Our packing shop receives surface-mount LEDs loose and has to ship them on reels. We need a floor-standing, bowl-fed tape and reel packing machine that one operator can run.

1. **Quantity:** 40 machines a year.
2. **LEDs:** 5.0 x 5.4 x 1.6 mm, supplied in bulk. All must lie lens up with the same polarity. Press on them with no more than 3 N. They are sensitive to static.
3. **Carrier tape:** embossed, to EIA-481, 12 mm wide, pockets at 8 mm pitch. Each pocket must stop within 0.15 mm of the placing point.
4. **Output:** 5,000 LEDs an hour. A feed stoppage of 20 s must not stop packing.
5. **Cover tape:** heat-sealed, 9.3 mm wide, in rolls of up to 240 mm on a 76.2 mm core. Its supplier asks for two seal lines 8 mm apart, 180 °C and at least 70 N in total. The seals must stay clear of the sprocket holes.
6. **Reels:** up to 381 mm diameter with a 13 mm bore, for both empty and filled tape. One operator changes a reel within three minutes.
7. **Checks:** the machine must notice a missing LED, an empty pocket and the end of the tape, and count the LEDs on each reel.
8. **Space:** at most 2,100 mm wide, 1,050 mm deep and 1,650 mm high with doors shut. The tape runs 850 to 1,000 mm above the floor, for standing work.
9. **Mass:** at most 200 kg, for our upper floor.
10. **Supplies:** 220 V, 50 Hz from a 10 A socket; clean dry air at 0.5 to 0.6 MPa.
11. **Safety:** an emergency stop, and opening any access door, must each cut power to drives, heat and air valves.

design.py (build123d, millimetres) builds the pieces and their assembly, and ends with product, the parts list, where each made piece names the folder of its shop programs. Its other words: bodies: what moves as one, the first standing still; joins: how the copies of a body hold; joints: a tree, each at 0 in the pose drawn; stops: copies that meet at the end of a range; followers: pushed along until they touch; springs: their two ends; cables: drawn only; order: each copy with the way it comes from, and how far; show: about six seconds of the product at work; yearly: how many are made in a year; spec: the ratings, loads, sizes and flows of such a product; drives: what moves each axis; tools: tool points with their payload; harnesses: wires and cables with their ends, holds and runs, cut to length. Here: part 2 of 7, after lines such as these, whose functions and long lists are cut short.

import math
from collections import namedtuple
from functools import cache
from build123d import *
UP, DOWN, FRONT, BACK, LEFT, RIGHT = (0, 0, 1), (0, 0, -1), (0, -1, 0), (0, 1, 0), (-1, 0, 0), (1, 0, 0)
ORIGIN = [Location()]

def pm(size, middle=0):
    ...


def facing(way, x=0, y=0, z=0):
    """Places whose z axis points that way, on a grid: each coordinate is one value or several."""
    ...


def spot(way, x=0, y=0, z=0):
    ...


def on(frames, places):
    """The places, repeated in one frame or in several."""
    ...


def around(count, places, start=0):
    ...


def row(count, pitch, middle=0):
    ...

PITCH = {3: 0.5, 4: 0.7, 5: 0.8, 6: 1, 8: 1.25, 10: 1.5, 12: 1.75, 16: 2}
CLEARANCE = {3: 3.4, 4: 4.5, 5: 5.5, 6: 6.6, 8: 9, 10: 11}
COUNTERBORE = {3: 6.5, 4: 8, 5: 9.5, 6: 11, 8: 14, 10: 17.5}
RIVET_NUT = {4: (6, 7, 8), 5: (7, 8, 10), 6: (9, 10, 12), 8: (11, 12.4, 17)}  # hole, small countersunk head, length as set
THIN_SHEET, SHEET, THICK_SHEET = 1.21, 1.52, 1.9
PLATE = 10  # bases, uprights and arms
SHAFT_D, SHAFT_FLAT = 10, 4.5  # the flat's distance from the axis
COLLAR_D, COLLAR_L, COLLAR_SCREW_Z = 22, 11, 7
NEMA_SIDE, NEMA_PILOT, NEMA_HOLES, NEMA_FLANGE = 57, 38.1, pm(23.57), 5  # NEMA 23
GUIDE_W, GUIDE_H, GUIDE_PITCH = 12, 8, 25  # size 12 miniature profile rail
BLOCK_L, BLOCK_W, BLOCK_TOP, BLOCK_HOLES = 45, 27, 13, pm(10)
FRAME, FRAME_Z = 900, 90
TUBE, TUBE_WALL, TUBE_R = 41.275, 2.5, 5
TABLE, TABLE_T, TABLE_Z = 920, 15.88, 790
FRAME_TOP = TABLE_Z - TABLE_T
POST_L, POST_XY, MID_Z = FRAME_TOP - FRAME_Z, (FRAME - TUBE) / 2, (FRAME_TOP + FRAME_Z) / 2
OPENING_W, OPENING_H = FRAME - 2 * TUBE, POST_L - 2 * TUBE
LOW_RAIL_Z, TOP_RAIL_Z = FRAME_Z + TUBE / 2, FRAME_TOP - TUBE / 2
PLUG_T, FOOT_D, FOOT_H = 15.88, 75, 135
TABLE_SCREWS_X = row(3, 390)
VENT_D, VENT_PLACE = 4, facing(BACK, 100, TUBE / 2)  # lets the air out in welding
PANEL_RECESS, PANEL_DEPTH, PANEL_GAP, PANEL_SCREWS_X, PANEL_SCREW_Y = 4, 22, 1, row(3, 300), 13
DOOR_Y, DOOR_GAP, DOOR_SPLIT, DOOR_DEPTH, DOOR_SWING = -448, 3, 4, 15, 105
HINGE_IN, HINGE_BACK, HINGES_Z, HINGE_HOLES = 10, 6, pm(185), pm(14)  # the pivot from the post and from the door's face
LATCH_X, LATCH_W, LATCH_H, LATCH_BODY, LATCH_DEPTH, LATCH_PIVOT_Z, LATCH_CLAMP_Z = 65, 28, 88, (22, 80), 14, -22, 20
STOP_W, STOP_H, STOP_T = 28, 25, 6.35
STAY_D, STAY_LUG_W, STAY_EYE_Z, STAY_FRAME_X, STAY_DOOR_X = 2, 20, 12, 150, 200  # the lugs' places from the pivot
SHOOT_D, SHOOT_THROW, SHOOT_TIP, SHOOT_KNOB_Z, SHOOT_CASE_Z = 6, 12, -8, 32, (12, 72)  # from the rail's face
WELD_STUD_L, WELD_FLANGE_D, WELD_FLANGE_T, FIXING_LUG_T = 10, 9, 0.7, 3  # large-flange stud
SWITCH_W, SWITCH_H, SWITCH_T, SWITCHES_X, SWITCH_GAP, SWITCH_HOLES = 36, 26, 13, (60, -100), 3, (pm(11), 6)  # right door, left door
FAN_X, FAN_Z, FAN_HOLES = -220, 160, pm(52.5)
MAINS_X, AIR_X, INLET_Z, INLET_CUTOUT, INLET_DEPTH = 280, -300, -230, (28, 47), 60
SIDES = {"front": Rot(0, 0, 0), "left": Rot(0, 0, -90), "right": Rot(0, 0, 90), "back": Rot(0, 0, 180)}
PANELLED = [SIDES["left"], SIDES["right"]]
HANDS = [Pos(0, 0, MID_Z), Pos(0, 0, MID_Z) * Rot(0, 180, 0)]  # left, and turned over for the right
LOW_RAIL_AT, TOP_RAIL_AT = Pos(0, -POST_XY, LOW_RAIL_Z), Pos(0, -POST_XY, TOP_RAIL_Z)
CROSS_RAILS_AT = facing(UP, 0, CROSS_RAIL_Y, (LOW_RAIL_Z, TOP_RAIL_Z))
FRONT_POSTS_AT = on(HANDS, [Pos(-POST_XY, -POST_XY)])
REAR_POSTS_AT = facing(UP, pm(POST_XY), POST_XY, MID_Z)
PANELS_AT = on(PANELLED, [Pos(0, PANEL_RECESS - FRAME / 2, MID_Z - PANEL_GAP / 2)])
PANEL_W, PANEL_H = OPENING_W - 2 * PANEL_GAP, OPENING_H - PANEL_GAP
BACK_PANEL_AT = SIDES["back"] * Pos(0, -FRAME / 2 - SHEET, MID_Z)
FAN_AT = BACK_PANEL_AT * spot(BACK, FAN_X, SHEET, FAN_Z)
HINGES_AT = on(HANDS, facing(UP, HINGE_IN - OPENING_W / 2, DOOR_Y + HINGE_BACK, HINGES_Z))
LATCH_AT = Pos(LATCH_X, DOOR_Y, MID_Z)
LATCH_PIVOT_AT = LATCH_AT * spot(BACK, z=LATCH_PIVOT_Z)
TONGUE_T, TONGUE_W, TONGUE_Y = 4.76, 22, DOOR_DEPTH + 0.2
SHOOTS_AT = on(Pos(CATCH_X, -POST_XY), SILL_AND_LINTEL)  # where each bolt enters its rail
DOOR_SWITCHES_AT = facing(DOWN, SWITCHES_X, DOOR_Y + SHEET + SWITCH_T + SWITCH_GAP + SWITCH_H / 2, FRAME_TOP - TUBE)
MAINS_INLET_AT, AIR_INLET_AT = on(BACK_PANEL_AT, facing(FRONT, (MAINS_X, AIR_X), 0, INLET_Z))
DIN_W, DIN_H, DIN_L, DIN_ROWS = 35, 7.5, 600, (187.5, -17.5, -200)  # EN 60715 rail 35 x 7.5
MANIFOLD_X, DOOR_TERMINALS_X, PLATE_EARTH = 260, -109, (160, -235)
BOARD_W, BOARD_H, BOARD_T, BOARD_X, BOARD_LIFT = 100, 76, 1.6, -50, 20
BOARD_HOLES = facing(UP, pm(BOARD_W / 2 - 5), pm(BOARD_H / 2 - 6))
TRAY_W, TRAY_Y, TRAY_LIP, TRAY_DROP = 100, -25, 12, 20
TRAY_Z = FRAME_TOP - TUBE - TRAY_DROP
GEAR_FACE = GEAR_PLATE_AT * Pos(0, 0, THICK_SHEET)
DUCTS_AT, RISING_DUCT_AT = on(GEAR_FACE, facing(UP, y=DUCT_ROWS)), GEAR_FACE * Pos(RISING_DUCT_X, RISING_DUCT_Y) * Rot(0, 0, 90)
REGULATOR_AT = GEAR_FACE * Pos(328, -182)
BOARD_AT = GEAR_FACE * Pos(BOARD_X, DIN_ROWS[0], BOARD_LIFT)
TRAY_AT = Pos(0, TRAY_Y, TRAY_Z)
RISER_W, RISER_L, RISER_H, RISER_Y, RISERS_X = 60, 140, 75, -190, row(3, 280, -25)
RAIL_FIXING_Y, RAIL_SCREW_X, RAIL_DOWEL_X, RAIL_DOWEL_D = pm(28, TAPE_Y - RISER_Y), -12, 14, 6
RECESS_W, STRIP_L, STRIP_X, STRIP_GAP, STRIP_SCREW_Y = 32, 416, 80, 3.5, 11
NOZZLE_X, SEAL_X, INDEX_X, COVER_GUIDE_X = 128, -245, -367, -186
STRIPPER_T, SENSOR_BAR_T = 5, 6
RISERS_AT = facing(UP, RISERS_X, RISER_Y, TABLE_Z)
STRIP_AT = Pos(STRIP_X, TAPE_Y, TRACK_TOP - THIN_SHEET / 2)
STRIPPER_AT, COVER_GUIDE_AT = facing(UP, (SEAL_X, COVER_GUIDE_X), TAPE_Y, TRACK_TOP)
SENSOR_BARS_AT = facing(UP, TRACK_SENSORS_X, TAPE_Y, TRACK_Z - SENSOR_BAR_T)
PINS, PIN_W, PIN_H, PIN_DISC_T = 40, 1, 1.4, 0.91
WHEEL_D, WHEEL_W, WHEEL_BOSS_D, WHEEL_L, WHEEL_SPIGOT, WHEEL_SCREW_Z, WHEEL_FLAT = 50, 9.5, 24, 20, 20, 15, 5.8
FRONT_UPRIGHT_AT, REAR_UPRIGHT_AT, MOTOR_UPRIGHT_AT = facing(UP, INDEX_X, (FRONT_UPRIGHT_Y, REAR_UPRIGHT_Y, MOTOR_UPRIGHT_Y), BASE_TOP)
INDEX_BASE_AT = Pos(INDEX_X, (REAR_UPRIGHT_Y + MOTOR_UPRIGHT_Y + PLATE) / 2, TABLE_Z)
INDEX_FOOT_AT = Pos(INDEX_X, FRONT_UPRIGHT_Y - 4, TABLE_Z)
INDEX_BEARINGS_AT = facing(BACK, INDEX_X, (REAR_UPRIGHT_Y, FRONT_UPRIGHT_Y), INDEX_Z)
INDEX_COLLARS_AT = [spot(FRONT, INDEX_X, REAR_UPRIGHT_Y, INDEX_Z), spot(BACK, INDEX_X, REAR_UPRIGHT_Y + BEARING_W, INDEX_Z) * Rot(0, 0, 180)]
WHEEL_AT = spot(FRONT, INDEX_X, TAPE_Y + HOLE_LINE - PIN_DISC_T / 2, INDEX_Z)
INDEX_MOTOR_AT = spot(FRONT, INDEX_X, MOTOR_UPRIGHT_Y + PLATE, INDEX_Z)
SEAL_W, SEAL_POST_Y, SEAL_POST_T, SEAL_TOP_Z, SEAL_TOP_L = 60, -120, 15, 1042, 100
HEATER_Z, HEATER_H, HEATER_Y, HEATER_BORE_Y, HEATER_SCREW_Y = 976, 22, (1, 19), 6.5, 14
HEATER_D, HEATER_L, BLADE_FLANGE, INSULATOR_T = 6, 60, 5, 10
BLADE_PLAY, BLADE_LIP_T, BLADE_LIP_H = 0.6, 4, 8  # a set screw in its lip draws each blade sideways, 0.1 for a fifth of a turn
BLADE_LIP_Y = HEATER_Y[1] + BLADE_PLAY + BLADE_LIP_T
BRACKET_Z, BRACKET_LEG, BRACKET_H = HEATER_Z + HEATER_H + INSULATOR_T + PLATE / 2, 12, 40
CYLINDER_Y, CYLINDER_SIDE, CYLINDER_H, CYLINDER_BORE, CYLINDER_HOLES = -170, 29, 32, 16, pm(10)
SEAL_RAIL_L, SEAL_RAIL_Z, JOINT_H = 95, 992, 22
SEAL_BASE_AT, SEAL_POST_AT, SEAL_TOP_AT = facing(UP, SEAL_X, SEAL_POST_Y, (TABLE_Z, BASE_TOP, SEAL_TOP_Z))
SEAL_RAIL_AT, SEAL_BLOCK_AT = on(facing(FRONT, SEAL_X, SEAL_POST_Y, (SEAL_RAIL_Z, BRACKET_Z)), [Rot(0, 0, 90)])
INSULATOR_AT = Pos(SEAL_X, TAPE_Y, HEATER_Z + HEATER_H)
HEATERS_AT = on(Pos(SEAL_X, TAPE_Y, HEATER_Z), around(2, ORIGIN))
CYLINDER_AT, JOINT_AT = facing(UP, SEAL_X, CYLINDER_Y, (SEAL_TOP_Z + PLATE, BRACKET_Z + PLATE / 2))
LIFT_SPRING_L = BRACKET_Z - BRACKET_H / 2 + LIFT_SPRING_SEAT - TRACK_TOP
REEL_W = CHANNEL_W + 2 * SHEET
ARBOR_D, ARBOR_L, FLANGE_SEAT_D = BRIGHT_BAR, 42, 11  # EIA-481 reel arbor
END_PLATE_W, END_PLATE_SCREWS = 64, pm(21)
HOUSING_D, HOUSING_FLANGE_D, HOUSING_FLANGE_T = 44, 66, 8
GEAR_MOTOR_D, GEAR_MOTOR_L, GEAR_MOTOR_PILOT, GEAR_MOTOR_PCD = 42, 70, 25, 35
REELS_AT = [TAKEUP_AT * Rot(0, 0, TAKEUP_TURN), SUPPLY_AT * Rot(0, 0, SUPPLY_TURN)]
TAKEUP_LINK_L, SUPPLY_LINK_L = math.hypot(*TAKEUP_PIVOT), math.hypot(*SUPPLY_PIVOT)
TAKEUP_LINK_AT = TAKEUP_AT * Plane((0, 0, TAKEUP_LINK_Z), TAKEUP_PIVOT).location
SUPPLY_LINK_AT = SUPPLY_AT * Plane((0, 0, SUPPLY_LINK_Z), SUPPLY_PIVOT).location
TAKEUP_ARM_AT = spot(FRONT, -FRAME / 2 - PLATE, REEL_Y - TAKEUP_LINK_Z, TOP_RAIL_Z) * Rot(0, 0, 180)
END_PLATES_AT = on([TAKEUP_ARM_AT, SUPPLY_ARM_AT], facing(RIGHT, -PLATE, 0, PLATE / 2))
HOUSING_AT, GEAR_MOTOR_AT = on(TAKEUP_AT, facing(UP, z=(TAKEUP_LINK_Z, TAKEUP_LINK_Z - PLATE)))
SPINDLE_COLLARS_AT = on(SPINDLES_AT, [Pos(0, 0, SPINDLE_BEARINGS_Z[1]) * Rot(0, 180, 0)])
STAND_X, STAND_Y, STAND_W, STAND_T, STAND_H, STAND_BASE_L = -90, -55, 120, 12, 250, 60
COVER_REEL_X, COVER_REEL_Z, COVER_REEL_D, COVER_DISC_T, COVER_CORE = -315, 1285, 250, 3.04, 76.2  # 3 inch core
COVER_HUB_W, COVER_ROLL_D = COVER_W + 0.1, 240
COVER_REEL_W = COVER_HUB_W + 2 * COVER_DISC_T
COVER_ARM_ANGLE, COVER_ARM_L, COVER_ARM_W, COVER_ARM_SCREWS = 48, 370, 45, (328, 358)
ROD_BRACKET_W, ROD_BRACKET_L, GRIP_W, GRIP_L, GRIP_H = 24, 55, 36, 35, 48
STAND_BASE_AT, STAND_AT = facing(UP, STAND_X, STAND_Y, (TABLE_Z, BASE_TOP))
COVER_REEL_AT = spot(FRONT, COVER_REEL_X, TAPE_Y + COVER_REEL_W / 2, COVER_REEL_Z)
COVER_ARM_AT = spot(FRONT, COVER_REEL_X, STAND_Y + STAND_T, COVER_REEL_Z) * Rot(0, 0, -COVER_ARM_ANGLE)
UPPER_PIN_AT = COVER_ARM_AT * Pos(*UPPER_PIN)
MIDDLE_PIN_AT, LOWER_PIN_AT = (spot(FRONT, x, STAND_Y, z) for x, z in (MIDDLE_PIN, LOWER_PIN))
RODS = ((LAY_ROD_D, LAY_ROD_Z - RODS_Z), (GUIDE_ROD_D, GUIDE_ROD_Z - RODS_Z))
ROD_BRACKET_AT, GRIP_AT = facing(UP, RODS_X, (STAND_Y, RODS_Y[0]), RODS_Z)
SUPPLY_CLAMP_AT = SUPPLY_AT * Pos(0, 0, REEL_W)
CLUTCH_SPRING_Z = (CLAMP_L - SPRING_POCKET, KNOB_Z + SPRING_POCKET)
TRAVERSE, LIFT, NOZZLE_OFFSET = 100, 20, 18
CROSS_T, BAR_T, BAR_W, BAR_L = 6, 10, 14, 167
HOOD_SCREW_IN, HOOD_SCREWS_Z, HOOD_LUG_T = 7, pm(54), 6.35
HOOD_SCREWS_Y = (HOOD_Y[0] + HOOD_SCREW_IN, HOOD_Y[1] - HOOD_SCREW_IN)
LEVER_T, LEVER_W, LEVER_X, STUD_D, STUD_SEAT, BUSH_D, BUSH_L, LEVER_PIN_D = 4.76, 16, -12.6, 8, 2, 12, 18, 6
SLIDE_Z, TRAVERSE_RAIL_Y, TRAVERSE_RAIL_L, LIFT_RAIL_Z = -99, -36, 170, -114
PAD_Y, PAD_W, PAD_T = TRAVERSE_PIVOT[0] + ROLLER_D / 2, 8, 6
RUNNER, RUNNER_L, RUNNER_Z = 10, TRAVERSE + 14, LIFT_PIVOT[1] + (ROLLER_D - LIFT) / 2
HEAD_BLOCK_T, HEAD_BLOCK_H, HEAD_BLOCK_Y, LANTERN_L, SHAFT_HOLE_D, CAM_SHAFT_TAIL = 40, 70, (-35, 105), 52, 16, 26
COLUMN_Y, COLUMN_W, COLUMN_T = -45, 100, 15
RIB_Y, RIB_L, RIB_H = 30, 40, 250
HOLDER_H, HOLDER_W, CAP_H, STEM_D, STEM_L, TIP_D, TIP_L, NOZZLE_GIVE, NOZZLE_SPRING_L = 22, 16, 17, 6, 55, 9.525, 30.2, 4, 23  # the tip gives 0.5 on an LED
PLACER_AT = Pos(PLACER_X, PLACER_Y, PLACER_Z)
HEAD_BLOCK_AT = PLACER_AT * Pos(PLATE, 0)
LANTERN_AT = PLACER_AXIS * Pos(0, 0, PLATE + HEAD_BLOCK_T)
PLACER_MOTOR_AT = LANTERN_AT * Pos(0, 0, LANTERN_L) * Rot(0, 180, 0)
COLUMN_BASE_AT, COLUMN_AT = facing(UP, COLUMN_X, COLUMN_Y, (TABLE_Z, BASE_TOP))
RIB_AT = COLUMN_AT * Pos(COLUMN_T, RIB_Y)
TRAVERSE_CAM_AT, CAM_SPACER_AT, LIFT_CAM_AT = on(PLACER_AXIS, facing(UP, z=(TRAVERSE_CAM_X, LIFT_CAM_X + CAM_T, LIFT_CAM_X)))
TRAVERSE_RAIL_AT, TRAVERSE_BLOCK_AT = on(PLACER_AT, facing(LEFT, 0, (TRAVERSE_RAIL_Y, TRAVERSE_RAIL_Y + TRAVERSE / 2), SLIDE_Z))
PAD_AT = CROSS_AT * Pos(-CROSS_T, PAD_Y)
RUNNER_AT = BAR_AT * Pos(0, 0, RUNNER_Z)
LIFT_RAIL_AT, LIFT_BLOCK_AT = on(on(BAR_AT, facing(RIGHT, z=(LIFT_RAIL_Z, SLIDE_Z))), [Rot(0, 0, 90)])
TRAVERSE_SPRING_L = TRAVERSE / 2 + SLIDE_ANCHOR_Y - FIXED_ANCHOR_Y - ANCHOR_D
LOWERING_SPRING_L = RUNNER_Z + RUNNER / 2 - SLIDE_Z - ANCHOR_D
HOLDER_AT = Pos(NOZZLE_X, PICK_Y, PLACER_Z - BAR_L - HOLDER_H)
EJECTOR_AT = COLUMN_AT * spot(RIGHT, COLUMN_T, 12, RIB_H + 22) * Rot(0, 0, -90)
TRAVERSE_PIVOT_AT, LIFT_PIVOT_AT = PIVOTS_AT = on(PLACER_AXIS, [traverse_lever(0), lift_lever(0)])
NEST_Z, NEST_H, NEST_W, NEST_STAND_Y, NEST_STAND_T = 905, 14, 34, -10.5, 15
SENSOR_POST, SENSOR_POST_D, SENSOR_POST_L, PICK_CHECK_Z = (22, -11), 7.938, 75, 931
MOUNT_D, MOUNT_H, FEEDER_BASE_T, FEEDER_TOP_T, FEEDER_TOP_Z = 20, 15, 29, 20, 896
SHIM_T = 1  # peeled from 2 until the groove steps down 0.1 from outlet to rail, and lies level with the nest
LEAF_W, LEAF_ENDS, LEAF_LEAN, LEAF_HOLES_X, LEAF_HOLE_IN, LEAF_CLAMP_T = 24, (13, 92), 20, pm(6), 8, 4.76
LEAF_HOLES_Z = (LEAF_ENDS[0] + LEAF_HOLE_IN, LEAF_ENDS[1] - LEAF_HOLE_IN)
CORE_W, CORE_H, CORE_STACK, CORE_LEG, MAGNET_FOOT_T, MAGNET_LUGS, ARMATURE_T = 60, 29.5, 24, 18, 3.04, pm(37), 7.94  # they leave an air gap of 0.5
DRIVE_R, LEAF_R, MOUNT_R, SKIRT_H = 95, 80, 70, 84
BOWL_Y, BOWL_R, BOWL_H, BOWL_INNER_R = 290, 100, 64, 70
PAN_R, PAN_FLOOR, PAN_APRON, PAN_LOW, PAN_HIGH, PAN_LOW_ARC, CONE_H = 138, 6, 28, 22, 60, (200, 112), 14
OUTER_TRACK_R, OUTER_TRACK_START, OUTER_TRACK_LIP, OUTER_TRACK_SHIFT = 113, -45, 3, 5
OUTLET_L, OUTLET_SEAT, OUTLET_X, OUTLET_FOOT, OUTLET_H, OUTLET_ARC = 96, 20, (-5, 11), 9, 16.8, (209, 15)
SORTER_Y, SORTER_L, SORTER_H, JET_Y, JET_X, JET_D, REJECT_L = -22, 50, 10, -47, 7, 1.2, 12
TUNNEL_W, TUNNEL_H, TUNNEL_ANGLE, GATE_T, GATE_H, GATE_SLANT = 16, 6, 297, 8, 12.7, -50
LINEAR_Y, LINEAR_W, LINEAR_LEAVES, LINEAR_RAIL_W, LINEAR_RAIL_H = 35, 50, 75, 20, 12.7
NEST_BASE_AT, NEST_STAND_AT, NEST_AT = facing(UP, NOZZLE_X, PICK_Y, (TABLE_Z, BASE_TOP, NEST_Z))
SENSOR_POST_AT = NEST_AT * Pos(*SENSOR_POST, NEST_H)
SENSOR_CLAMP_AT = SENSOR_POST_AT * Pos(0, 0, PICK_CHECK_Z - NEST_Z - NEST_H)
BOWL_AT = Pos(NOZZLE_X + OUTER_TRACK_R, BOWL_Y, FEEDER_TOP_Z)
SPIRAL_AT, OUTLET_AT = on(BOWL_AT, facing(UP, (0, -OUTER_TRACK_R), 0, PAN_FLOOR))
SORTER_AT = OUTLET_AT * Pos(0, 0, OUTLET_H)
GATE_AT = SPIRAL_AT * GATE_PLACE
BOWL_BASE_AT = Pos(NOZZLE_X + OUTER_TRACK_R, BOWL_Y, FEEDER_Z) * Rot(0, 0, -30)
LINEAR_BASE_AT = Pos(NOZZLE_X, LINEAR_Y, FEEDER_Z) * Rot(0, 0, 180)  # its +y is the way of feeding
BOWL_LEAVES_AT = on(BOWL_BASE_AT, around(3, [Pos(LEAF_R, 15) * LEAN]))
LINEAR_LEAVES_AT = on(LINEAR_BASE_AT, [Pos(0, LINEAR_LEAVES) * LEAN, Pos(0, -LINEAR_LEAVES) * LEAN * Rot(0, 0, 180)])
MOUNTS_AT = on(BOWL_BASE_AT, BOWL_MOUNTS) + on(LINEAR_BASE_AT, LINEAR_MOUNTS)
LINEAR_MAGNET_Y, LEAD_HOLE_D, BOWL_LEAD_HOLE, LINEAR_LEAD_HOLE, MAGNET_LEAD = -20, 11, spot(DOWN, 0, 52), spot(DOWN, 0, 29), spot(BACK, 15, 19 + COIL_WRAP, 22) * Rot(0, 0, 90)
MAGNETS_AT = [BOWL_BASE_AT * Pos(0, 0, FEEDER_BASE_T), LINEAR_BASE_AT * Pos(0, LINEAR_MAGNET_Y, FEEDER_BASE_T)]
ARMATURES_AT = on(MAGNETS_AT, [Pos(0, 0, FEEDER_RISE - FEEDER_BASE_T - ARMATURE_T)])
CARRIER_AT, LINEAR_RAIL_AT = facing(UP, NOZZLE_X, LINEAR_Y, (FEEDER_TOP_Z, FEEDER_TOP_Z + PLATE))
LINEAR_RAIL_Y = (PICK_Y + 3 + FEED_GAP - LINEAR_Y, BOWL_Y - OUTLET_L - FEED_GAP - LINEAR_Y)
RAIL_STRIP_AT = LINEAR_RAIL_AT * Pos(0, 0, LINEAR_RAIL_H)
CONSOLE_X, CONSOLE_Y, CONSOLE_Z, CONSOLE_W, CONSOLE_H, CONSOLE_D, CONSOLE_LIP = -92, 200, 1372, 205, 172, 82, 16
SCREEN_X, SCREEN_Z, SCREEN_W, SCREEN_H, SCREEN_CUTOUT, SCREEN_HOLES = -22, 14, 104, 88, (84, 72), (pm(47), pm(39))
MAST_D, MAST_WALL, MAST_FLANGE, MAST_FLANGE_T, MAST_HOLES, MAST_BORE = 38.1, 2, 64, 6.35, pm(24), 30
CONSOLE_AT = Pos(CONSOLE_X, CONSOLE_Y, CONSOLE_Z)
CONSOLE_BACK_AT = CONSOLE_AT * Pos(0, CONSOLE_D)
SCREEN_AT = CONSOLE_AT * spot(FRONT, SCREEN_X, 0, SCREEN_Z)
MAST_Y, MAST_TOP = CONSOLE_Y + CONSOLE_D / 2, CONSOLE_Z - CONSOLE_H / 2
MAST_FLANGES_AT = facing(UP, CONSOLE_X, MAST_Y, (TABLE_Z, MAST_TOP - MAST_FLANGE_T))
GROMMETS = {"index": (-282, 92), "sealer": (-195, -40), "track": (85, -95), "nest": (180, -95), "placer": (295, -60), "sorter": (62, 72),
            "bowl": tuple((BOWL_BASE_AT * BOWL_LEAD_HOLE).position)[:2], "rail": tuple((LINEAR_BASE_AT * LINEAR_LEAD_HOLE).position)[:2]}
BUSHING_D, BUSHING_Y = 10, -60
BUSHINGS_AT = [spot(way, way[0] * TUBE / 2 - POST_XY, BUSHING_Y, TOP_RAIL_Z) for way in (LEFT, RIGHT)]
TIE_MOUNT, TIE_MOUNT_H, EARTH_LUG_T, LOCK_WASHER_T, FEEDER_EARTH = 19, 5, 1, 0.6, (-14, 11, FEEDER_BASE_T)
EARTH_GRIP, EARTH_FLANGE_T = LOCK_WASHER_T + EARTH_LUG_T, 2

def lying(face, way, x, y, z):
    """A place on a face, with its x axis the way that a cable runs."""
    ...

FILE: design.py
# Earth points: a serrated washer bites through the coat under each lug.
EARTHS = {
    "Plate earth screw-1": lying(FRONT, DOWN, *(GEAR_FACE * Pos(*PLATE_EARTH)).position),
    "Table earth screw-1": lying(DOWN, LEFT, -30, 330, FRAME_TOP),
    "Feeder earth screw-1": BOWL_BASE_AT * Pos(BOWL_LEAD_HOLE.position + FEEDER_EARTH),
    "Feeder earth screw-2": LINEAR_BASE_AT * Pos(LINEAR_LEAD_HOLE.position + FEEDER_EARTH),
}
EARTH_SCREWS_AT = on(list(EARTHS.values()), [Pos(0, 0, EARTH_GRIP)])
PANEL_EARTH_X = 200
FRAME_STUDS = {
    "Upper back rail-1": lying(FRONT, LEFT, -60, FRAME / 2 - TUBE, TOP_RAIL_Z),
    "Lower back rail-1": lying(FRONT, RIGHT, -160, FRAME / 2 - TUBE, LOW_RAIL_Z),
    **{f"Front post-{k}": post * lying(RIGHT, UP, TUBE / 2, 8, 0) for k, post in enumerate(FRONT_POSTS_AT, 1)},
    **{f"Lower rail-{k}": side * LOW_RAIL_AT * lying(BACK, UP, PANEL_EARTH_X, TUBE / 2, 0) for k, side in enumerate(PANELLED, 1)},
}
EARTH_STUDS = {  # their flanges are masked in coating
    **{door: hand * lying(BACK, DOWN, 45 - OPENING_W / 2, DOOR_Y + SHEET, 130) for door, hand in zip(("Left door-1", "Right door-1"), HANDS)},
    "Back panel-1": lying(FRONT, LEFT, -40, FRAME / 2, 700),
    "Floor-1": lying(UP, LEFT, -40, 380, FRAME_Z),
    **{f"Side panel-{k}": panel * lying(BACK, DOWN, PANEL_EARTH_X, SHEET, -180) for k, panel in enumerate(PANELS_AT, 1)},
    **FRAME_STUDS,
}
STUD_NUMBER = {carrier: k for k, carrier in enumerate(EARTH_STUDS, 1)}
TIE_MOUNTS = {
    "link": ("Take-up link-1", TAKEUP_LINK_AT * lying(DOWN, RIGHT, 95, 0, -PLATE)),
    "arm": ("Take-up arm-1", TAKEUP_ARM_AT * lying(DOWN, LEFT, 100, 0, 0)),
    "sealer head": ("Sealer post-1", SEAL_POST_AT * lying(BACK, DOWN, 18, SEAL_POST_T, 228)),
    "sealer": ("Sealer post-1", SEAL_POST_AT * lying(BACK, DOWN, 20, SEAL_POST_T, 90)),
    **{f"column {name}": ("Column-1", COLUMN_AT * lying(RIGHT, DOWN, COLUMN_T, y, z)) for name, y, z in (("head", -38, 315), ("middle", -38, 180), ("foot", -20, 65))},
    "sorter": ("Linear cover-2", lying(LEFT, DOWN, NOZZLE_X - LINEAR_W / 2 - THIN_SHEET, GROMMETS["sorter"][1], 880)),
    "index": ("Mounting plate-1", lying(FRONT, DOWN, GROMMETS["index"][0], GEAR_FACE.position.Y, TOP_RAIL_Z)),
    "door rail": ("Table-1", lying(DOWN, LEFT, -45, -360, FRAME_TOP)),
    **{f"door lane {k}": ("Table-1", lying(DOWN, BACK, DOOR_TERMINALS_X, y, FRAME_TOP)) for k, y in enumerate((-255, -110), 1)},
    "mains": ("Floor-1", lying(UP, FRONT, -MAINS_X, 245, FRAME_Z)),
    "console": ("Console box-1", CONSOLE_AT * lying(BACK, DOWN, 40, THICK_SHEET, -35)),
    "mast": ("Table-1", lying(DOWN, LEFT, -220, MAST_Y, FRAME_TOP)),
    "fan": ("Table-1", lying(DOWN, LEFT, 120, 370, FRAME_TOP)),
}
TRAY_DROPS_X = {"heaters": -195, "door": DOOR_TERMINALS_X, "take-up drop": -80, "board": -50, "sensor drop": -24, "track fibres": 20, "nest fibres": 50, "hoses": 250, "placer": 280}
TRAY_LANES = {"take-up": (-300, -62), "take-up end": (-160, -62), "sealer hoses": (-130, -40), "hose lane": (200, -45), "sensors": (200, -64), "sensor end": (55, -64), "fibre lane": (110, -35), "rail": (95, 8)}
TRAY_TIES = {
    **{name: lying(UP, BACK, x, 12, TRAY_Z) for name, x in TRAY_DROPS_X.items()},
    **{name: lying(UP, RIGHT, x, y, TRAY_Z) for name, (x, y) in TRAY_LANES.items()},
}

# ---------------------------------------------------------------- coil springs
Spring = namedtuple("Spring", "wire outer active_coils free_length fitted_length ends")
SPRINGS = {
    "Clutch spring": Spring(1.6, 20, 5, 36, CLUTCH_SPRING_Z[1] - CLUTCH_SPRING_Z[0], "closed"),  # 22 N on the felts
    "Lifting spring": Spring(1, 7.6, 56, 122, round(LIFT_SPRING_L, 1), "closed"),  # 22 N: lifts the 8 N head and the piston when the air fails
    "Nozzle spring": Spring(0.6, 10, 7, 30, NOZZLE_SPRING_L, "closed"),  # 1.4 N; with the nozzle's weight, 2 N on the LED
    "Traverse spring": Spring(0.8, 8, 100, 91, TRAVERSE_SPRING_L, "hooks"),  # 12 N: keeps the slide on its cam at 100 LEDs a minute
    "Lowering spring": Spring(0.7, 8, 105, 85, LOWERING_SPRING_L, "hooks"),
}

# ---------------------------------------------------------------- screws
# The feeders shake the table, so the screws go in with medium-strength thread lock, but for those that carry the earth, touch plastics or are worked in daily use.
DRY_SCREWS = ("earth screw", "Screen screw", "Fan screw", "Inlet screw", "Door switch screw", "Duct screw", "Board screw", "Ejector screw", "Cover disc screw", "Blade adjusting screw", "Supply clamp screw")
HOT_SCREWS = ("Heater block screw", "Blade screw", "Heater set screw")
# places: on the outer face of what is clamped; grip: its thickness; sink: the head's seat under that face; through: the thickness of a piece that is tapped right through, or takes a rivet nut
Screws = namedtuple("Screws", "standard m length grip places sink through")


def cap(m, length, grip, places, sink=0, through=0):
    return Screws("ISO4762", m, length, grip, places, sink, through)


def button(m, length, grip, places, sink=0, through=0):
    return Screws("ISO7380", m, length, grip, places, sink, through)


def hex_bolt(m, length, grip, places):
    return Screws("ISO4017", m, length, grip, places, 0, 0)


def countersunk(m, length, grip, places, through=0):
    return Screws("ISO10642", m, length, grip, places, 0, through)


def grub(m, length, reach, places):
    """Set screws whose tips lie reach under the places."""
    return Screws("ISO4026", m, length, 0, places, reach - length, reach + 1)


def foot_screws(frames, x, y):
    """Up through a base into what stands on it."""
    return cap(5, 16, PLATE, on(frames, facing(DOWN, x, y, -PLATE)), 5.5)


def base_screws(frames, x, y):
    """Down through a base into the table."""
    return cap(5, 16, PLATE, on(frames, facing(UP, x, y, PLATE)), 5.5, TABLE_T)


def rail_holes(length):
    return facing(UP, row(length // GUIDE_PITCH + 1, GUIDE_PITCH), 0, GUIDE_H)


def block_holes(lift=0):
    return facing(UP, BLOCK_HOLES, BLOCK_HOLES, BLOCK_TOP + lift)


def collar_screws(frames):
    return grub(4, 6, COLLAR_D / 2 - SHAFT_FLAT, on(frames, facing(BACK, 0, COLLAR_D / 2, COLLAR_SCREW_Z)))


def reel_screws(at, width, sheet, radius):
    return button(3, 6, sheet, on(at, around(4, facing(DOWN, radius), 30) + around(4, facing(UP, radius, 0, width), 60)), through=width - 2 * sheet)


def leaf_screws(leaves, thickness, z):
    grip = thickness + LEAF_CLAMP_T
    return cap(5, 16, grip, on(leaves, facing(BACK, LEAF_HOLES_X, grip, z)))


def rod_screws(at, way, width, y, rod):
    d, z = RODS[rod]
    return grub(4, 5, (width - d) / 2, on(at, facing(way, way[0] * width / 2, y, z)))


MOTOR_SCREW_PLACES = facing(DOWN, NEMA_HOLES, NEMA_HOLES, -NEMA_FLANGE)
SCREWS = {
    "Floor screw": button(5, 12, SHEET, on(list(SIDES.values()), facing(DOWN, PANEL_SCREWS_X, -POST_XY, FRAME_Z - SHEET)), through=TUBE_WALL),
    "Panel sill screw": button(5, 12, SHEET, on(PANELS_AT, facing(UP, PANEL_SCREWS_X, PANEL_SCREW_Y, SHEET - PANEL_H / 2)), through=TUBE_WALL),
    "Panel head screw": button(5, 12, SHEET + PANEL_GAP, on(PANELS_AT, facing(DOWN, PANEL_SCREWS_X, PANEL_SCREW_Y, PANEL_H / 2 - SHEET)), through=TUBE_WALL),
    "Back panel screw": button(5, 12, SHEET, on(BACK_PANEL_AT, facing(FRONT, PANEL_SCREWS_X, 0, pm(TOP_RAIL_Z - MID_Z)) + facing(FRONT, pm(POST_XY))), through=TUBE_WALL),
    "Table screw": cap(8, 25, TABLE_T, facing(UP, TABLE_SCREWS_X, pm(POST_XY), TABLE_Z), 8.5, TUBE_WALL),
    "Hinge post screw": button(4, 12, 3, on(HINGES_AT, facing(RIGHT, 3 - HINGE_IN, 19, HINGE_HOLES)), through=TUBE_WALL),
    "Left door screw": button(4, 8, 2 * SHEET, on(HINGES_AT[:2], facing(FRONT, 10, -HINGE_BACK, HINGE_HOLES))),
    "Right door screw": button(4, 8, 2 * SHEET, on(HINGES_AT[2:], facing(FRONT, 10, -HINGE_BACK, HINGE_HOLES))),
    "Door switch screw": button(4, 22, SWITCH_T, on(DOOR_SWITCHES_AT, facing(UP, *SWITCH_HOLES, SWITCH_T)), through=TUBE_WALL),
    "Latch clamp screw": button(5, 8, SHEET, on(LATCH_AT, facing(BACK, 0, LATCH_DEPTH + SHEET, LATCH_CLAMP_Z))),
    "Tongue screw": button(5, 8, TONGUE_T, on(LATCH_PIVOT_AT, facing(UP, z=TONGUE_Y + TONGUE_T))),
    "Fan screw": button(4, 10, SHEET, on(FAN_AT, facing(DOWN, FAN_HOLES, FAN_HOLES, -SHEET))),
    "Inlet screw": button(3, 10, FIXING_LUG_T + SHEET, on(MAINS_INLET_AT, facing(UP, pm(20), 0, FIXING_LUG_T))),
    "Mounting plate screw": button(5, 12, THICK_SHEET, on(GEAR_FACE, facing(UP, PANEL_SCREWS_X, pm(TOP_RAIL_Z - MID_Z))), through=TUBE_WALL),
    "DIN rail screw": button(4, 10, 1, on(GEAR_FACE, facing(UP, row(3, 288), DIN_ROWS, 1)), through=THICK_SHEET),
    "Duct screw": button(4, 10, 2, on([*DUCTS_AT, RISING_DUCT_AT], facing(UP, pm(200), 0, 2)), through=THICK_SHEET),
    "Board screw": button(3, 6, BOARD_T, on(BOARD_AT * Pos(0, 0, BOARD_T), BOARD_HOLES)),
    "Tray screw": button(4, 30, THIN_SHEET + TRAY_DROP, on(TRAY_AT, facing(DOWN, pm(OPENING_W / 2 + 9), pm(35), -THIN_SHEET)), through=TUBE_WALL),
    "Plate earth screw": cap(5, 12, EARTH_GRIP + THICK_SHEET, EARTH_SCREWS_AT[:1]),
    "Table earth screw": cap(5, 10, EARTH_GRIP, EARTH_SCREWS_AT[1:2], through=TABLE_T),
    "Feeder earth screw": cap(5, 10, EARTH_GRIP, EARTH_SCREWS_AT[2:]),
    "Regulator screw": button(4, 10, 2, on(REGULATOR_AT, facing(UP, pm(14), 75, 2)), through=THICK_SHEET),
    # track
    "Riser screw": cap(8, 30, TABLE_T, on(RISERS_AT, facing(DOWN, 0, pm(55), -TABLE_T))),
    "Track screw": cap(6, 60, RISER_H, on(RISERS_AT, facing(DOWN, RAIL_SCREW_X, RAIL_FIXING_Y)), 27),
    "Strip screw": button(3, 6, THIN_SHEET, on(STRIP_AT, facing(UP, row(5, 96), pm(STRIP_SCREW_Y), THIN_SHEET / 2))),
    "Stripper screw": button(4, 12, STRIPPER_T, on(STRIPPER_AT, facing(UP, pm(24), -38, STRIPPER_T))),
    "Cover guide screw": button(4, 12, STRIPPER_T, on(COVER_GUIDE_AT, facing(UP, 0, (-36, -24), STRIPPER_T))),
    "Sensor bar screw": cap(4, 12, SENSOR_BAR_T, on(SENSOR_BARS_AT, facing(DOWN, 0, pm(20)))),
    # index drive
    "Index upright screw": foot_screws([REAR_UPRIGHT_AT, MOTOR_UPRIGHT_AT], pm(18), PLATE / 2),
    "Index base screw": base_screws(INDEX_BASE_AT, pm(22), pm(15)),
    "Front upright screw": foot_screws(FRONT_UPRIGHT_AT, pm(18), PLATE / 2),
    "Index foot screw": base_screws(INDEX_FOOT_AT, pm(18), -8),
    "Index motor screw": cap(4, 12, NEMA_FLANGE, on(INDEX_MOTOR_AT, MOTOR_SCREW_PLACES), through=PLATE),
    "Bearing keeper screw": button(5, 8, 0, on(INDEX_BEARINGS_AT[0], facing(DOWN, 0, pm(16.5))), through=PLATE),
    "Index collar screw": collar_screws(INDEX_COLLARS_AT),
    "Wheel set screw": grub(4, 6, WHEEL_BOSS_D / 2 - WHEEL_FLAT, on(WHEEL_AT, facing(BACK, 0, WHEEL_BOSS_D / 2, WHEEL_SCREW_Z))),
    "Pin disc screw": button(3, 6, PIN_DISC_T, on(WHEEL_AT, around(3, facing(DOWN, 17, 0, -PIN_DISC_T), 90)), through=WHEEL_W),
    # sealer
    "Sealer post screw": foot_screws(SEAL_POST_AT, pm(18), SEAL_POST_T / 2),
    "Sealer base screw": base_screws(SEAL_BASE_AT, pm(18), 42),
    "Sealer top screw": cap(5, 16, PLATE, on(SEAL_TOP_AT, facing(UP, pm(18), SEAL_POST_T / 2, PLATE)), 5.5),
    "Sealer rail screw": cap(3, 10, GUIDE_H, on(SEAL_RAIL_AT, rail_holes(SEAL_RAIL_L)), 4.5),
    "Sealer bracket screw": cap(3, 10, BRACKET_LEG, on(SEAL_BLOCK_AT, block_holes(BRACKET_LEG)), 5),
    "Joint screw": cap(4, 12, PLATE, on(JOINT_AT, facing(DOWN, z=-PLATE)), 4.5),
    "Insulator screw": cap(4, 12, PLATE, on(INSULATOR_AT, facing(UP, pm(23), 0, INSULATOR_T + PLATE)), 6, INSULATOR_T),
    "Heater block screw": cap(3, 10, INSULATOR_T, on(HEATERS_AT, facing(UP, pm(12), HEATER_SCREW_Y, HEATER_H + INSULATOR_T)), 5),
    "Blade screw": cap(3, 10, BLADE_FLANGE, on(HEATERS_AT, facing(DOWN, pm(12), HEATER_SCREW_Y, -BLADE_FLANGE))),
    "Blade adjusting screw": grub(3, 8, BLADE_PLAY + BLADE_LIP_T, on(HEATERS_AT, facing(BACK, 0, BLADE_LIP_Y, BLADE_LIP_H / 2))),
    "Heater set screw": grub(3, 8, HEATER_Y[1] - HEATER_BORE_Y - HEATER_D / 2, on(HEATERS_AT, facing(BACK, 0, HEATER_Y[1], HEATER_H / 2))),
    "Cylinder screw": cap(3, 35, CYLINDER_H, on(CYLINDER_AT, facing(UP, CYLINDER_HOLES, CYLINDER_HOLES, CYLINDER_H)), 3.5, PLATE),
    # cover tape stand
    "Stand screw": foot_screws(STAND_AT, row(3, 45), STAND_T / 2),
    "Stand base screw": base_screws(STAND_BASE_AT, pm(45), 42),
    "Cover arm screw": cap(5, 16, PLATE, on(COVER_ARM_AT, facing(DOWN, COVER_ARM_SCREWS, 0, -PLATE))),
    "Cover shaft screw": cap(8, 25, PLATE, on(COVER_ARM_AT, facing(DOWN, z=-PLATE))),
    "Upper pin screw": cap(5, 20, PLATE, on(UPPER_PIN_AT, facing(DOWN, z=-PLATE))),
    "Guide pin screw": cap(5, 16, STAND_T, on([MIDDLE_PIN_AT, LOWER_PIN_AT], facing(DOWN, z=-STAND_T)), 5.5),
    "Rod bracket screw": cap(5, 20, STAND_T, on(ROD_BRACKET_AT, facing(BACK, 4, STAND_T, pm(12)))),
    "Laying rod screw": rod_screws(ROD_BRACKET_AT, LEFT, ROD_BRACKET_W, -42, 0),
    "Guide rod screw": rod_screws(ROD_BRACKET_AT, LEFT, ROD_BRACKET_W, -42, 1),
    "Lower grip screw": rod_screws(GRIP_AT, RIGHT, GRIP_W, GRIP_L / 2, 0),
    "Upper grip screw": rod_screws(GRIP_AT, RIGHT, GRIP_W, GRIP_L / 2, 1),
    "Cover disc screw": countersunk(3, 10, COVER_DISC_T, on(COVER_REEL_AT, around(3, facing(DOWN, 33)) + around(3, facing(UP, 33, 0, COVER_REEL_W), 60)), COVER_HUB_W),
    # reels
    "End plate screw": cap(6, 18, PLATE, on(END_PLATES_AT, facing(UP, pm(9), END_PLATE_SCREWS, PLATE)), 4, TUBE_WALL),
    "Arm screw": cap(5, 16, PLATE, on(END_PLATES_AT, facing(DOWN, pm(12))), 5.5),
    "Pivot screw": cap(10, 20, PLATE, [TAKEUP_LINK_AT * spot(DOWN, TAKEUP_LINK_L, 0, -PLATE), SUPPLY_LINK_AT * spot(DOWN, SUPPLY_LINK_L, 0, -PLATE)], through=PLATE),
    "Gear motor screw": cap(3, 10, PLATE, on(HOUSING_AT, around(4, facing(UP, GEAR_MOTOR_PCD / 2), 45)), 4.5),
    "Housing screw": cap(4, 16, PLATE, on(HOUSING_AT, around(4, facing(DOWN, 27.5, 0, -PLATE), 45)), through=HOUSING_FLANGE_T),
    "Spindle collar screw": collar_screws(SPINDLE_COLLARS_AT),
    "Take-up reel screw": reel_screws(REELS_AT[0], REEL_W, SHEET, 38),
    "Supply reel screw": reel_screws(REELS_AT[1], REEL_W, SHEET, 38),
    "Supply clamp screw": grub(5, 16, 22.5 - ARBOR_D / 2, on(SUPPLY_CLAMP_AT, facing(BACK, 0, 22.5, 15))),
    # placer
    "Column foot screw": foot_screws(COLUMN_AT, COLUMN_T / 2, row(3, 38)),
    "Rib foot screw": foot_screws(RIB_AT, RIB_L - 14, 0),
    "Rib screw": cap(5, 16, COLUMN_T, on(RIB_AT, facing(LEFT, -COLUMN_T, 0, (40, RIB_H - 10))), 7),
    "Column base screw": base_screws(COLUMN_BASE_AT, (27, 50), pm(48)),
    "Head block screw": cap(6, 25, COLUMN_T, on(HEAD_BLOCK_AT, facing(RIGHT, HEAD_BLOCK_T + COLUMN_T, (65, 93), pm(22)))),
    "Back plate screw": cap(5, 16, PLATE, on(PLACER_AT, facing(LEFT, 0, (-20, 84), pm(22))), 5.5),
    "Placer motor screw": cap(4, 65, NEMA_FLANGE + LANTERN_L, on(PLACER_MOTOR_AT, MOTOR_SCREW_PLACES)),
    "Placer collar screw": collar_screws(LANTERN_AT),
    "Cam screw": button(4, 10, 1.2, on(LIFT_CAM_AT, facing(DOWN, z=-1))),
    "Pivot stud screw": cap(4, 16, PLATE - STUD_SEAT, on(PIVOTS_AT, facing(UP, z=PLATE))),
    "Push pad screw": cap(3, 12, PAD_T, on(PAD_AT, facing(LEFT, -PAD_T, PAD_W / 2, pm(8))), through=CROSS_T),
    "Runner screw": cap(4, 12, BAR_T, on(RUNNER_AT, facing(LEFT, -BAR_T, pm(12), RUNNER / 2)), 4.5, RUNNER),
    "Traverse rail screw": cap(3, 10, GUIDE_H, on(TRAVERSE_RAIL_AT, rail_holes(TRAVERSE_RAIL_L)), 4.5, PLATE),
    "Traverse block screw": cap(3, 6, CROSS_T, on(TRAVERSE_BLOCK_AT, block_holes(CROSS_T)), 3.2),
    "Lift block screw": cap(3, 6, CROSS_T, on(LIFT_BLOCK_AT, block_holes(CROSS_T)), 3.2),
    "Lift rail screw": cap(3, 10, GUIDE_H, on(LIFT_RAIL_AT, rail_holes(SEAL_RAIL_L)), 4.5, BAR_T),
    "Holder screw": cap(4, 25, HOLDER_H, on(HOLDER_AT, facing(DOWN, 0, -NOZZLE_OFFSET)), 5),
    "Ejector screw": cap(4, 25, 18, on(EJECTOR_AT, facing(UP, 0, pm(25), 18))),
    "Hood screw": hex_bolt(4, 16, PLATE, on(PLACER_AT, facing(RIGHT, PLATE, HOOD_SCREWS_Y, HOOD_SCREWS_Z))),
    # nest and feeders
    "Nest stand screw": foot_screws(NEST_STAND_AT, pm(9), NEST_STAND_Y),
    "Nest base screw": base_screws(NEST_BASE_AT, pm(14), 12),
    "Nest screw": cap(4, 16, NEST_H, on(NEST_AT, facing(UP, pm(10.5), NEST_STAND_Y, NEST_H)), 5),
    "Sensor post screw": cap(4, 16, NEST_H, on(SENSOR_POST_AT, facing(DOWN, z=-NEST_H)), 5),
    "Sensor clamp screw": grub(4, 5, 5, on(SENSOR_CLAMP_AT, facing(FRONT, 0, -5 - SENSOR_POST_D / 2))),
    "Mount screw": cap(6, 22, TABLE_T + SHIM_T, on(MOUNTS_AT, facing(UP, z=MOUNT_H + SHIM_T + TABLE_T))),
    "Magnet screw": cap(4, 12, MAGNET_FOOT_T, on(MAGNETS_AT, facing(UP, 0, MAGNET_LUGS, MAGNET_FOOT_T))),
    "Armature screw": cap(4, 12, ARMATURE_T, on(ARMATURES_AT, facing(DOWN, 0, pm(CORE_W / 4))), 4.5),
    "Bowl leaf foot screw": leaf_screws(BOWL_LEAVES_AT, THICK_SHEET, LEAF_HOLES_Z[0]),
    "Bowl leaf head screw": leaf_screws(BOWL_LEAVES_AT, THICK_SHEET, LEAF_HOLES_Z[1]),
    "Linear leaf foot screw": leaf_screws(LINEAR_LEAVES_AT, SHEET, LEAF_HOLES_Z[0]),
    "Linear leaf head screw": leaf_screws(LINEAR_LEAVES_AT, SHEET, LEAF_HOLES_Z[1]),
    "Skirt screw": button(4, 8, THIN_SHEET, on(BOWL_BASE_AT, around(3, facing(RIGHT, DRIVE_R + THIN_SHEET, 0, 18), 85))),
    "Spiral screw": countersunk(4, 16, PAN_FLOOR, on(BOWL_AT, around(3, facing(DOWN, BOWL_R - 7)))),
    "Outer track screw": button(4, 12, PAN_FLOOR, on(BOWL_AT, around(4, facing(DOWN, OUTER_TRACK_R + 1), -35)[:3])),
    "Gate screw": button(3, 12, PAN_FLOOR, on(GATE_AT, facing(DOWN, (4, 32), GATE_T / 2, -PAN_FLOOR))),
    "Outlet screw": button(3, 12, PAN_FLOOR, on(OUTLET_AT, facing(DOWN, -1, (0, 14), -PAN_FLOOR))),
    "Sorter screw": cap(3, 16, SORTER_H, on(SORTER_AT, facing(UP, JET_X, pm(14, JET_Y), SORTER_H)), through=OUTLET_H - OUTLET_FOOT),
    "Bowl bolt": cap(10, 30, CONE_H, on(BOWL_AT, facing(UP, z=CONE_H)), through=FEEDER_TOP_T),
    "Linear cover screw": button(4, 8, THIN_SHEET, on(LINEAR_BASE_AT, around(2, facing(RIGHT, LINEAR_W / 2 + THIN_SHEET, pm(30), 18)))),
    "Carrier screw": cap(4, 12, PLATE, on(CARRIER_AT, facing(UP, pm(15), (-15, 70), PLATE)), 5),
    "Linear rail screw": cap(4, 10, PLATE, on(CARRIER_AT, facing(DOWN, 0, (-40, 90))), 5),
    "Rail strip screw": button(3, 6, THIN_SHEET, on(RAIL_STRIP_AT, facing(UP, 6.5, row(4, 80, sum(LINEAR_RAIL_Y) / 2), THIN_SHEET))),
    # console
    "Mast screw": cap(5, 22, TABLE_T, on(MAST_FLANGES_AT[0], facing(DOWN, MAST_HOLES, MAST_HOLES, -TABLE_T)), through=MAST_FLANGE_T),
    "Console screw": button(5, 8, THICK_SHEET, on(MAST_FLANGES_AT[1], facing(UP, MAST_HOLES, MAST_HOLES, MAST_FLANGE_T + THICK_SHEET)), through=MAST_FLANGE_T),
    "Screen screw": button(3, 8, THICK_SHEET, on(SCREEN_AT, facing(DOWN, *SCREEN_HOLES, -THICK_SHEET))),
    "Console back screw": button(4, 10, THICK_SHEET, on(CONSOLE_BACK_AT, facing(BACK, pm(80), THICK_SHEET, pm(CONSOLE_H / 2 - 10))), through=THICK_SHEET),
}
RIVET_NUTS = {  # the screws that go into walls too thin to tap
    "Rivet nut": ["Table screw"],
    "Arm rivet nut": ["End plate screw"],
    "Panel rivet nut": ["Floor screw", "Panel sill screw", "Panel head screw", "Back panel screw", "Mounting plate screw"],
    "Door rivet nut": ["Hinge post screw", "Door switch screw"],
    "Tray rivet nut": ["Tray screw"],
    "Plate rivet nut": ["DIN rail screw", "Duct screw", "Regulator screw"],
    "Console rivet nut": ["Console back screw"],
}

# ---------------------------------------------------------------- features
def block(x, y, z, places=ORIGIN, mode=Mode.ADD):
    """A box at each place; each size is a width about the middle, or (from, to)."""
    spans = [sorted(s) if isinstance(s, tuple) else pm(s / 2) for s in (x, y, z)]
    with Locations(*on(places, [Pos(*(lo for lo, _ in spans))])):
        Box(*(hi - lo for lo, hi in spans), align=Align.MIN, mode=mode)


def notch(x, y, z, places=ORIGIN):
    block(x, y, z, places, Mode.SUBTRACT)


def window(width, height, radius, depth, places=ORIGIN):
    """A pocket with round corners, sunk from each place."""
    with BuildSketch(*places, mode=Mode.PRIVATE) as outline:
        RectangleRounded(width, height, radius)
    extrude(outline.sketch, -depth, mode=Mode.SUBTRACT)


def boss(d, height, places=ORIGIN):
    with Locations(*places):
        Cylinder(d / 2, height, align=(Align.CENTER, Align.CENTER, Align.MIN))


def hexagon(across, height, places=ORIGIN, mode=Mode.ADD):
    with BuildSketch(*places, mode=Mode.PRIVATE) as outline:
        RegularPolygon(across / 2, 6, major_radius=False)
    extrude(outline.sketch, height, mode=mode)


def hole(d, depth, places=ORIGIN):
    with Locations(*places):
        Cylinder(d / 2, depth, align=(Align.CENTER, Align.CENTER, Align.MAX), mode=Mode.SUBTRACT)


def blind_thread(m, depth, places):
    """A thread, and its tap drill two pitches deeper, with the drill's point."""
    core, drilled = m - PITCH[m], depth + 2 * PITCH[m]
    hole(m, depth, places)
    hole(core, drilled, places)
    with Locations(*on(places, facing(DOWN, z=-drilled))):
        Cone(core / 2, 0, 0.3 * core, align=(Align.CENTER, Align.CENTER, Align.MIN), mode=Mode.SUBTRACT)


def clearances(at, *names):
    """The through holes, counterbores and countersinks for these screws in the piece that stands at that place."""
    for screws in (SCREWS[name] for name in names):
        places = on(at.inverse(), screws.places)
        hole(CLEARANCE[screws.m], screws.grip + 0.2, places)
        if screws.sink:
            hole(COUNTERBORE[screws.m], screws.sink, places)
        if screws.standard == "ISO10642":
            with Locations(*on(places, facing(DOWN))):
                Cone(1.12 * screws.m, 0, 1.12 * screws.m, align=(Align.CENTER, Align.CENTER, Align.MIN), mode=Mode.SUBTRACT)


def entries(screws):
    """Where these screws enter the piece that holds them."""
    return on(screws.places, [Pos(0, 0, -screws.grip)])


def nut_seats(at, *names):
    """The countersunk holes for the rivet nuts of these screws in the piece that stands at that place."""
    for screws in (SCREWS[name] for name in names):
        d, head, _ = RIVET_NUT[screws.m]
        with Locations(*on(at.inverse(), entries(screws))):
            CounterSinkHole(d / 2, head / 2, screws.through, 90)


def tappings(at, *names):
    """The threads for these screws in the piece that stands at that place."""
    for screws in (SCREWS[name] for name in names):
        places = on(at.inverse(), entries(screws))
        if screws.through:
            hole(screws.m, screws.through, places)
        else:
            blind_thread(screws.m, screws.sink + screws.length - screws.grip + 2 * PITCH[screws.m], places)


def revolved(*points, mode=Mode.ADD):
    """An outline of (radius, z), turned about z."""
    with BuildSketch(Plane.XZ, mode=Mode.PRIVATE) as outline:
        Polygon(*points, align=None)
    revolve(outline.sketch, Axis.Z, mode=mode)


def turned(start, *steps, bore=0, edge=0.4):
    """A stepped round along z from start; each step is (diameter, z of its end). Both ends are chamfered."""
    points, z = [], start
    for d, end in steps:
        points += [(d / 2, z), (d / 2, end)]
        z = end
    first, last = points[0][0], points[-1][0]
    if edge:
        points = [(first - edge, start), (first, start + edge), *points[1:-1], (last, z - edge), (last - edge, z)]
    revolved((bore / 2, start), *points, (bore / 2, z))


def folded(plane, corners, thickness, width):
    """Sheet bent at an inside radius of one thickness. The corners lie on its outside and run anticlockwise."""
    with BuildSketch(plane, mode=Mode.PRIVATE) as section:
        with BuildLine():
            FilletPolyline(*corners, radius=2 * thickness)
            ways = [(Vector(b) - Vector(a)).normalized() for a, b in zip(corners, corners[1:])]
            inward = [Vector(-way.Y, way.X) * thickness for way in ways]
            inner = [Vector(corner) + before + after for corner, before, after in zip(corners, [Vector(), *inward], [*inward, Vector()])]
            FilletPolyline(*inner, radius=thickness)
            Line(corners[0], inner[0])
            Line(corners[-1], inner[-1])
        make_face()
    extrude(section.sketch, width / 2, both=True)


def tray(width, height, depth, thickness, lip=0):
    """A sheet in the xz plane with four flanges toward +y; top and bottom may return by a lip."""
    x, z, bend = width / 2, height / 2, 2 * thickness
    folded(Plane.XY, [(-x, depth), (-x, 0), (x, 0), (x, depth)], thickness, height - 2 * bend)
    upright = [(depth, z), (0, z), (0, -z), (depth, -z)]
    folded(Plane.YZ, [(depth, z - lip), *upright, (depth, lip - z)] if lip else upright, thickness, width - 2 * bend)


def lead_in(shaft, z):
    """Chamfers the step of a shaft over which a hub goes on."""
    chamfer(shaft.edges().filter_by(GeomType.CIRCLE).filter_by_position(Axis.Z, z - 0.01, z + 0.01).sort_by(SortBy.RADIUS)[-1], 0.3)


def relief(m, shoulder):
    """The step of a turned piece in which a thread runs out."""
    return round(m - 1.4 * PITCH[m], 1), shoulder + 2 * PITCH[m]


def flats(*middles, height=SHAFT_FLAT):
    """Flats for set screws on a shaft along z."""
    notch(SHAFT_D, (height, SHAFT_D), 7, facing(UP, z=middles))


# ---------------------------------------------------------------- cabinet
def square_tube(plane, length):
    with BuildSketch(plane, mode=Mode.PRIVATE) as section:
        RectangleRounded(TUBE, TUBE, TUBE_R)
        RectangleRounded(TUBE - 2 * TUBE_WALL, TUBE - 2 * TUBE_WALL, TUBE_R - TUBE_WALL, mode=Mode.SUBTRACT)
    extrude(section.sketch, length / 2, both=True)


def frame_rail(at, *screws, bushings=False, keeper=False):
    with BuildPart() as rail:
        square_tube(Plane.YZ, OPENING_W)
        hole(VENT_D, TUBE_WALL, VENT_PLACE)
        nut_seats(at, *screws)
        if bushings:
            hole(BUSHING_D, TUBE_WALL, on(at.inverse(), BUSHINGS_AT))
        if keeper:
            hole(CLEARANCE[SHOOT_D], TUBE_WALL, on(at.inverse(), SHOOTS_AT))
    return rail.part


def make_front_post():
    with BuildPart() as post:
        square_tube(Plane.XY, POST_L)
        nut_seats(FRONT_POSTS_AT[0], "Hinge post screw")
    return post.part


def make_rear_post():
    with BuildPart() as post:
        square_tube(Plane.XY, POST_L)
        nut_seats(REAR_POSTS_AT[0], "Back panel screw")
    return post.part


def make_sill_rail():
    return frame_rail(LOW_RAIL_AT, "Floor screw", keeper=True)


def make_lower_rail():
    return frame_rail(SIDES["left"] * LOW_RAIL_AT, "Floor screw", "Panel sill screw")


def make_lower_back_rail():
    return frame_rail(SIDES["back"] * LOW_RAIL_AT, "Floor screw", "Back panel screw")


def make_upper_front_rail():
    return frame_rail(TOP_RAIL_AT, "Door switch screw", "Table screw", keeper=True)


def make_upper_left_rail():
    return frame_rail(SIDES["left"] * TOP_RAIL_AT, "Panel head screw", "Tray screw", "End plate screw", bushings=True)


def make_upper_right_rail():
    return frame_rail(SIDES["right"] * TOP_RAIL_AT, "Panel head screw", "Tray screw", "End plate screw")


def make_upper_back_rail():
    return frame_rail(SIDES["back"] * TOP_RAIL_AT, "Back panel screw", "Table screw")


def make_cross_rail():
    return frame_rail(CROSS_RAILS_AT[0], "Mounting plate screw")


def make_foot_plug():
    side = TUBE - 2 * TUBE_WALL - 0.2
    with BuildPart() as plug:
        with BuildSketch():
            RectangleRounded(side, side, TUBE_R - TUBE_WALL)
        extrude(amount=PLUG_T)
        hole(16, PLUG_T, facing(DOWN))
    return plug.part


def make_door_stop():
    with BuildPart() as stop:
        block(STOP_W, STOP_T, (0, STOP_H))
        fillet(stop.edges().filter_by(Axis.Y).group_by(Axis.Z)[-1], 4)
    return stop.part


def make_stay_lug():
    with BuildPart() as eye:
        block(STAY_LUG_W, STOP_T, (0, STAY_EYE_Z + STAY_LUG_W / 2))
        fillet(eye.edges().filter_by(Axis.Y).group_by(Axis.Z)[-1], 8)
        hole(8, STOP_T, facing(FRONT, 0, -STOP_T / 2, STAY_EYE_Z))
    return eye.part
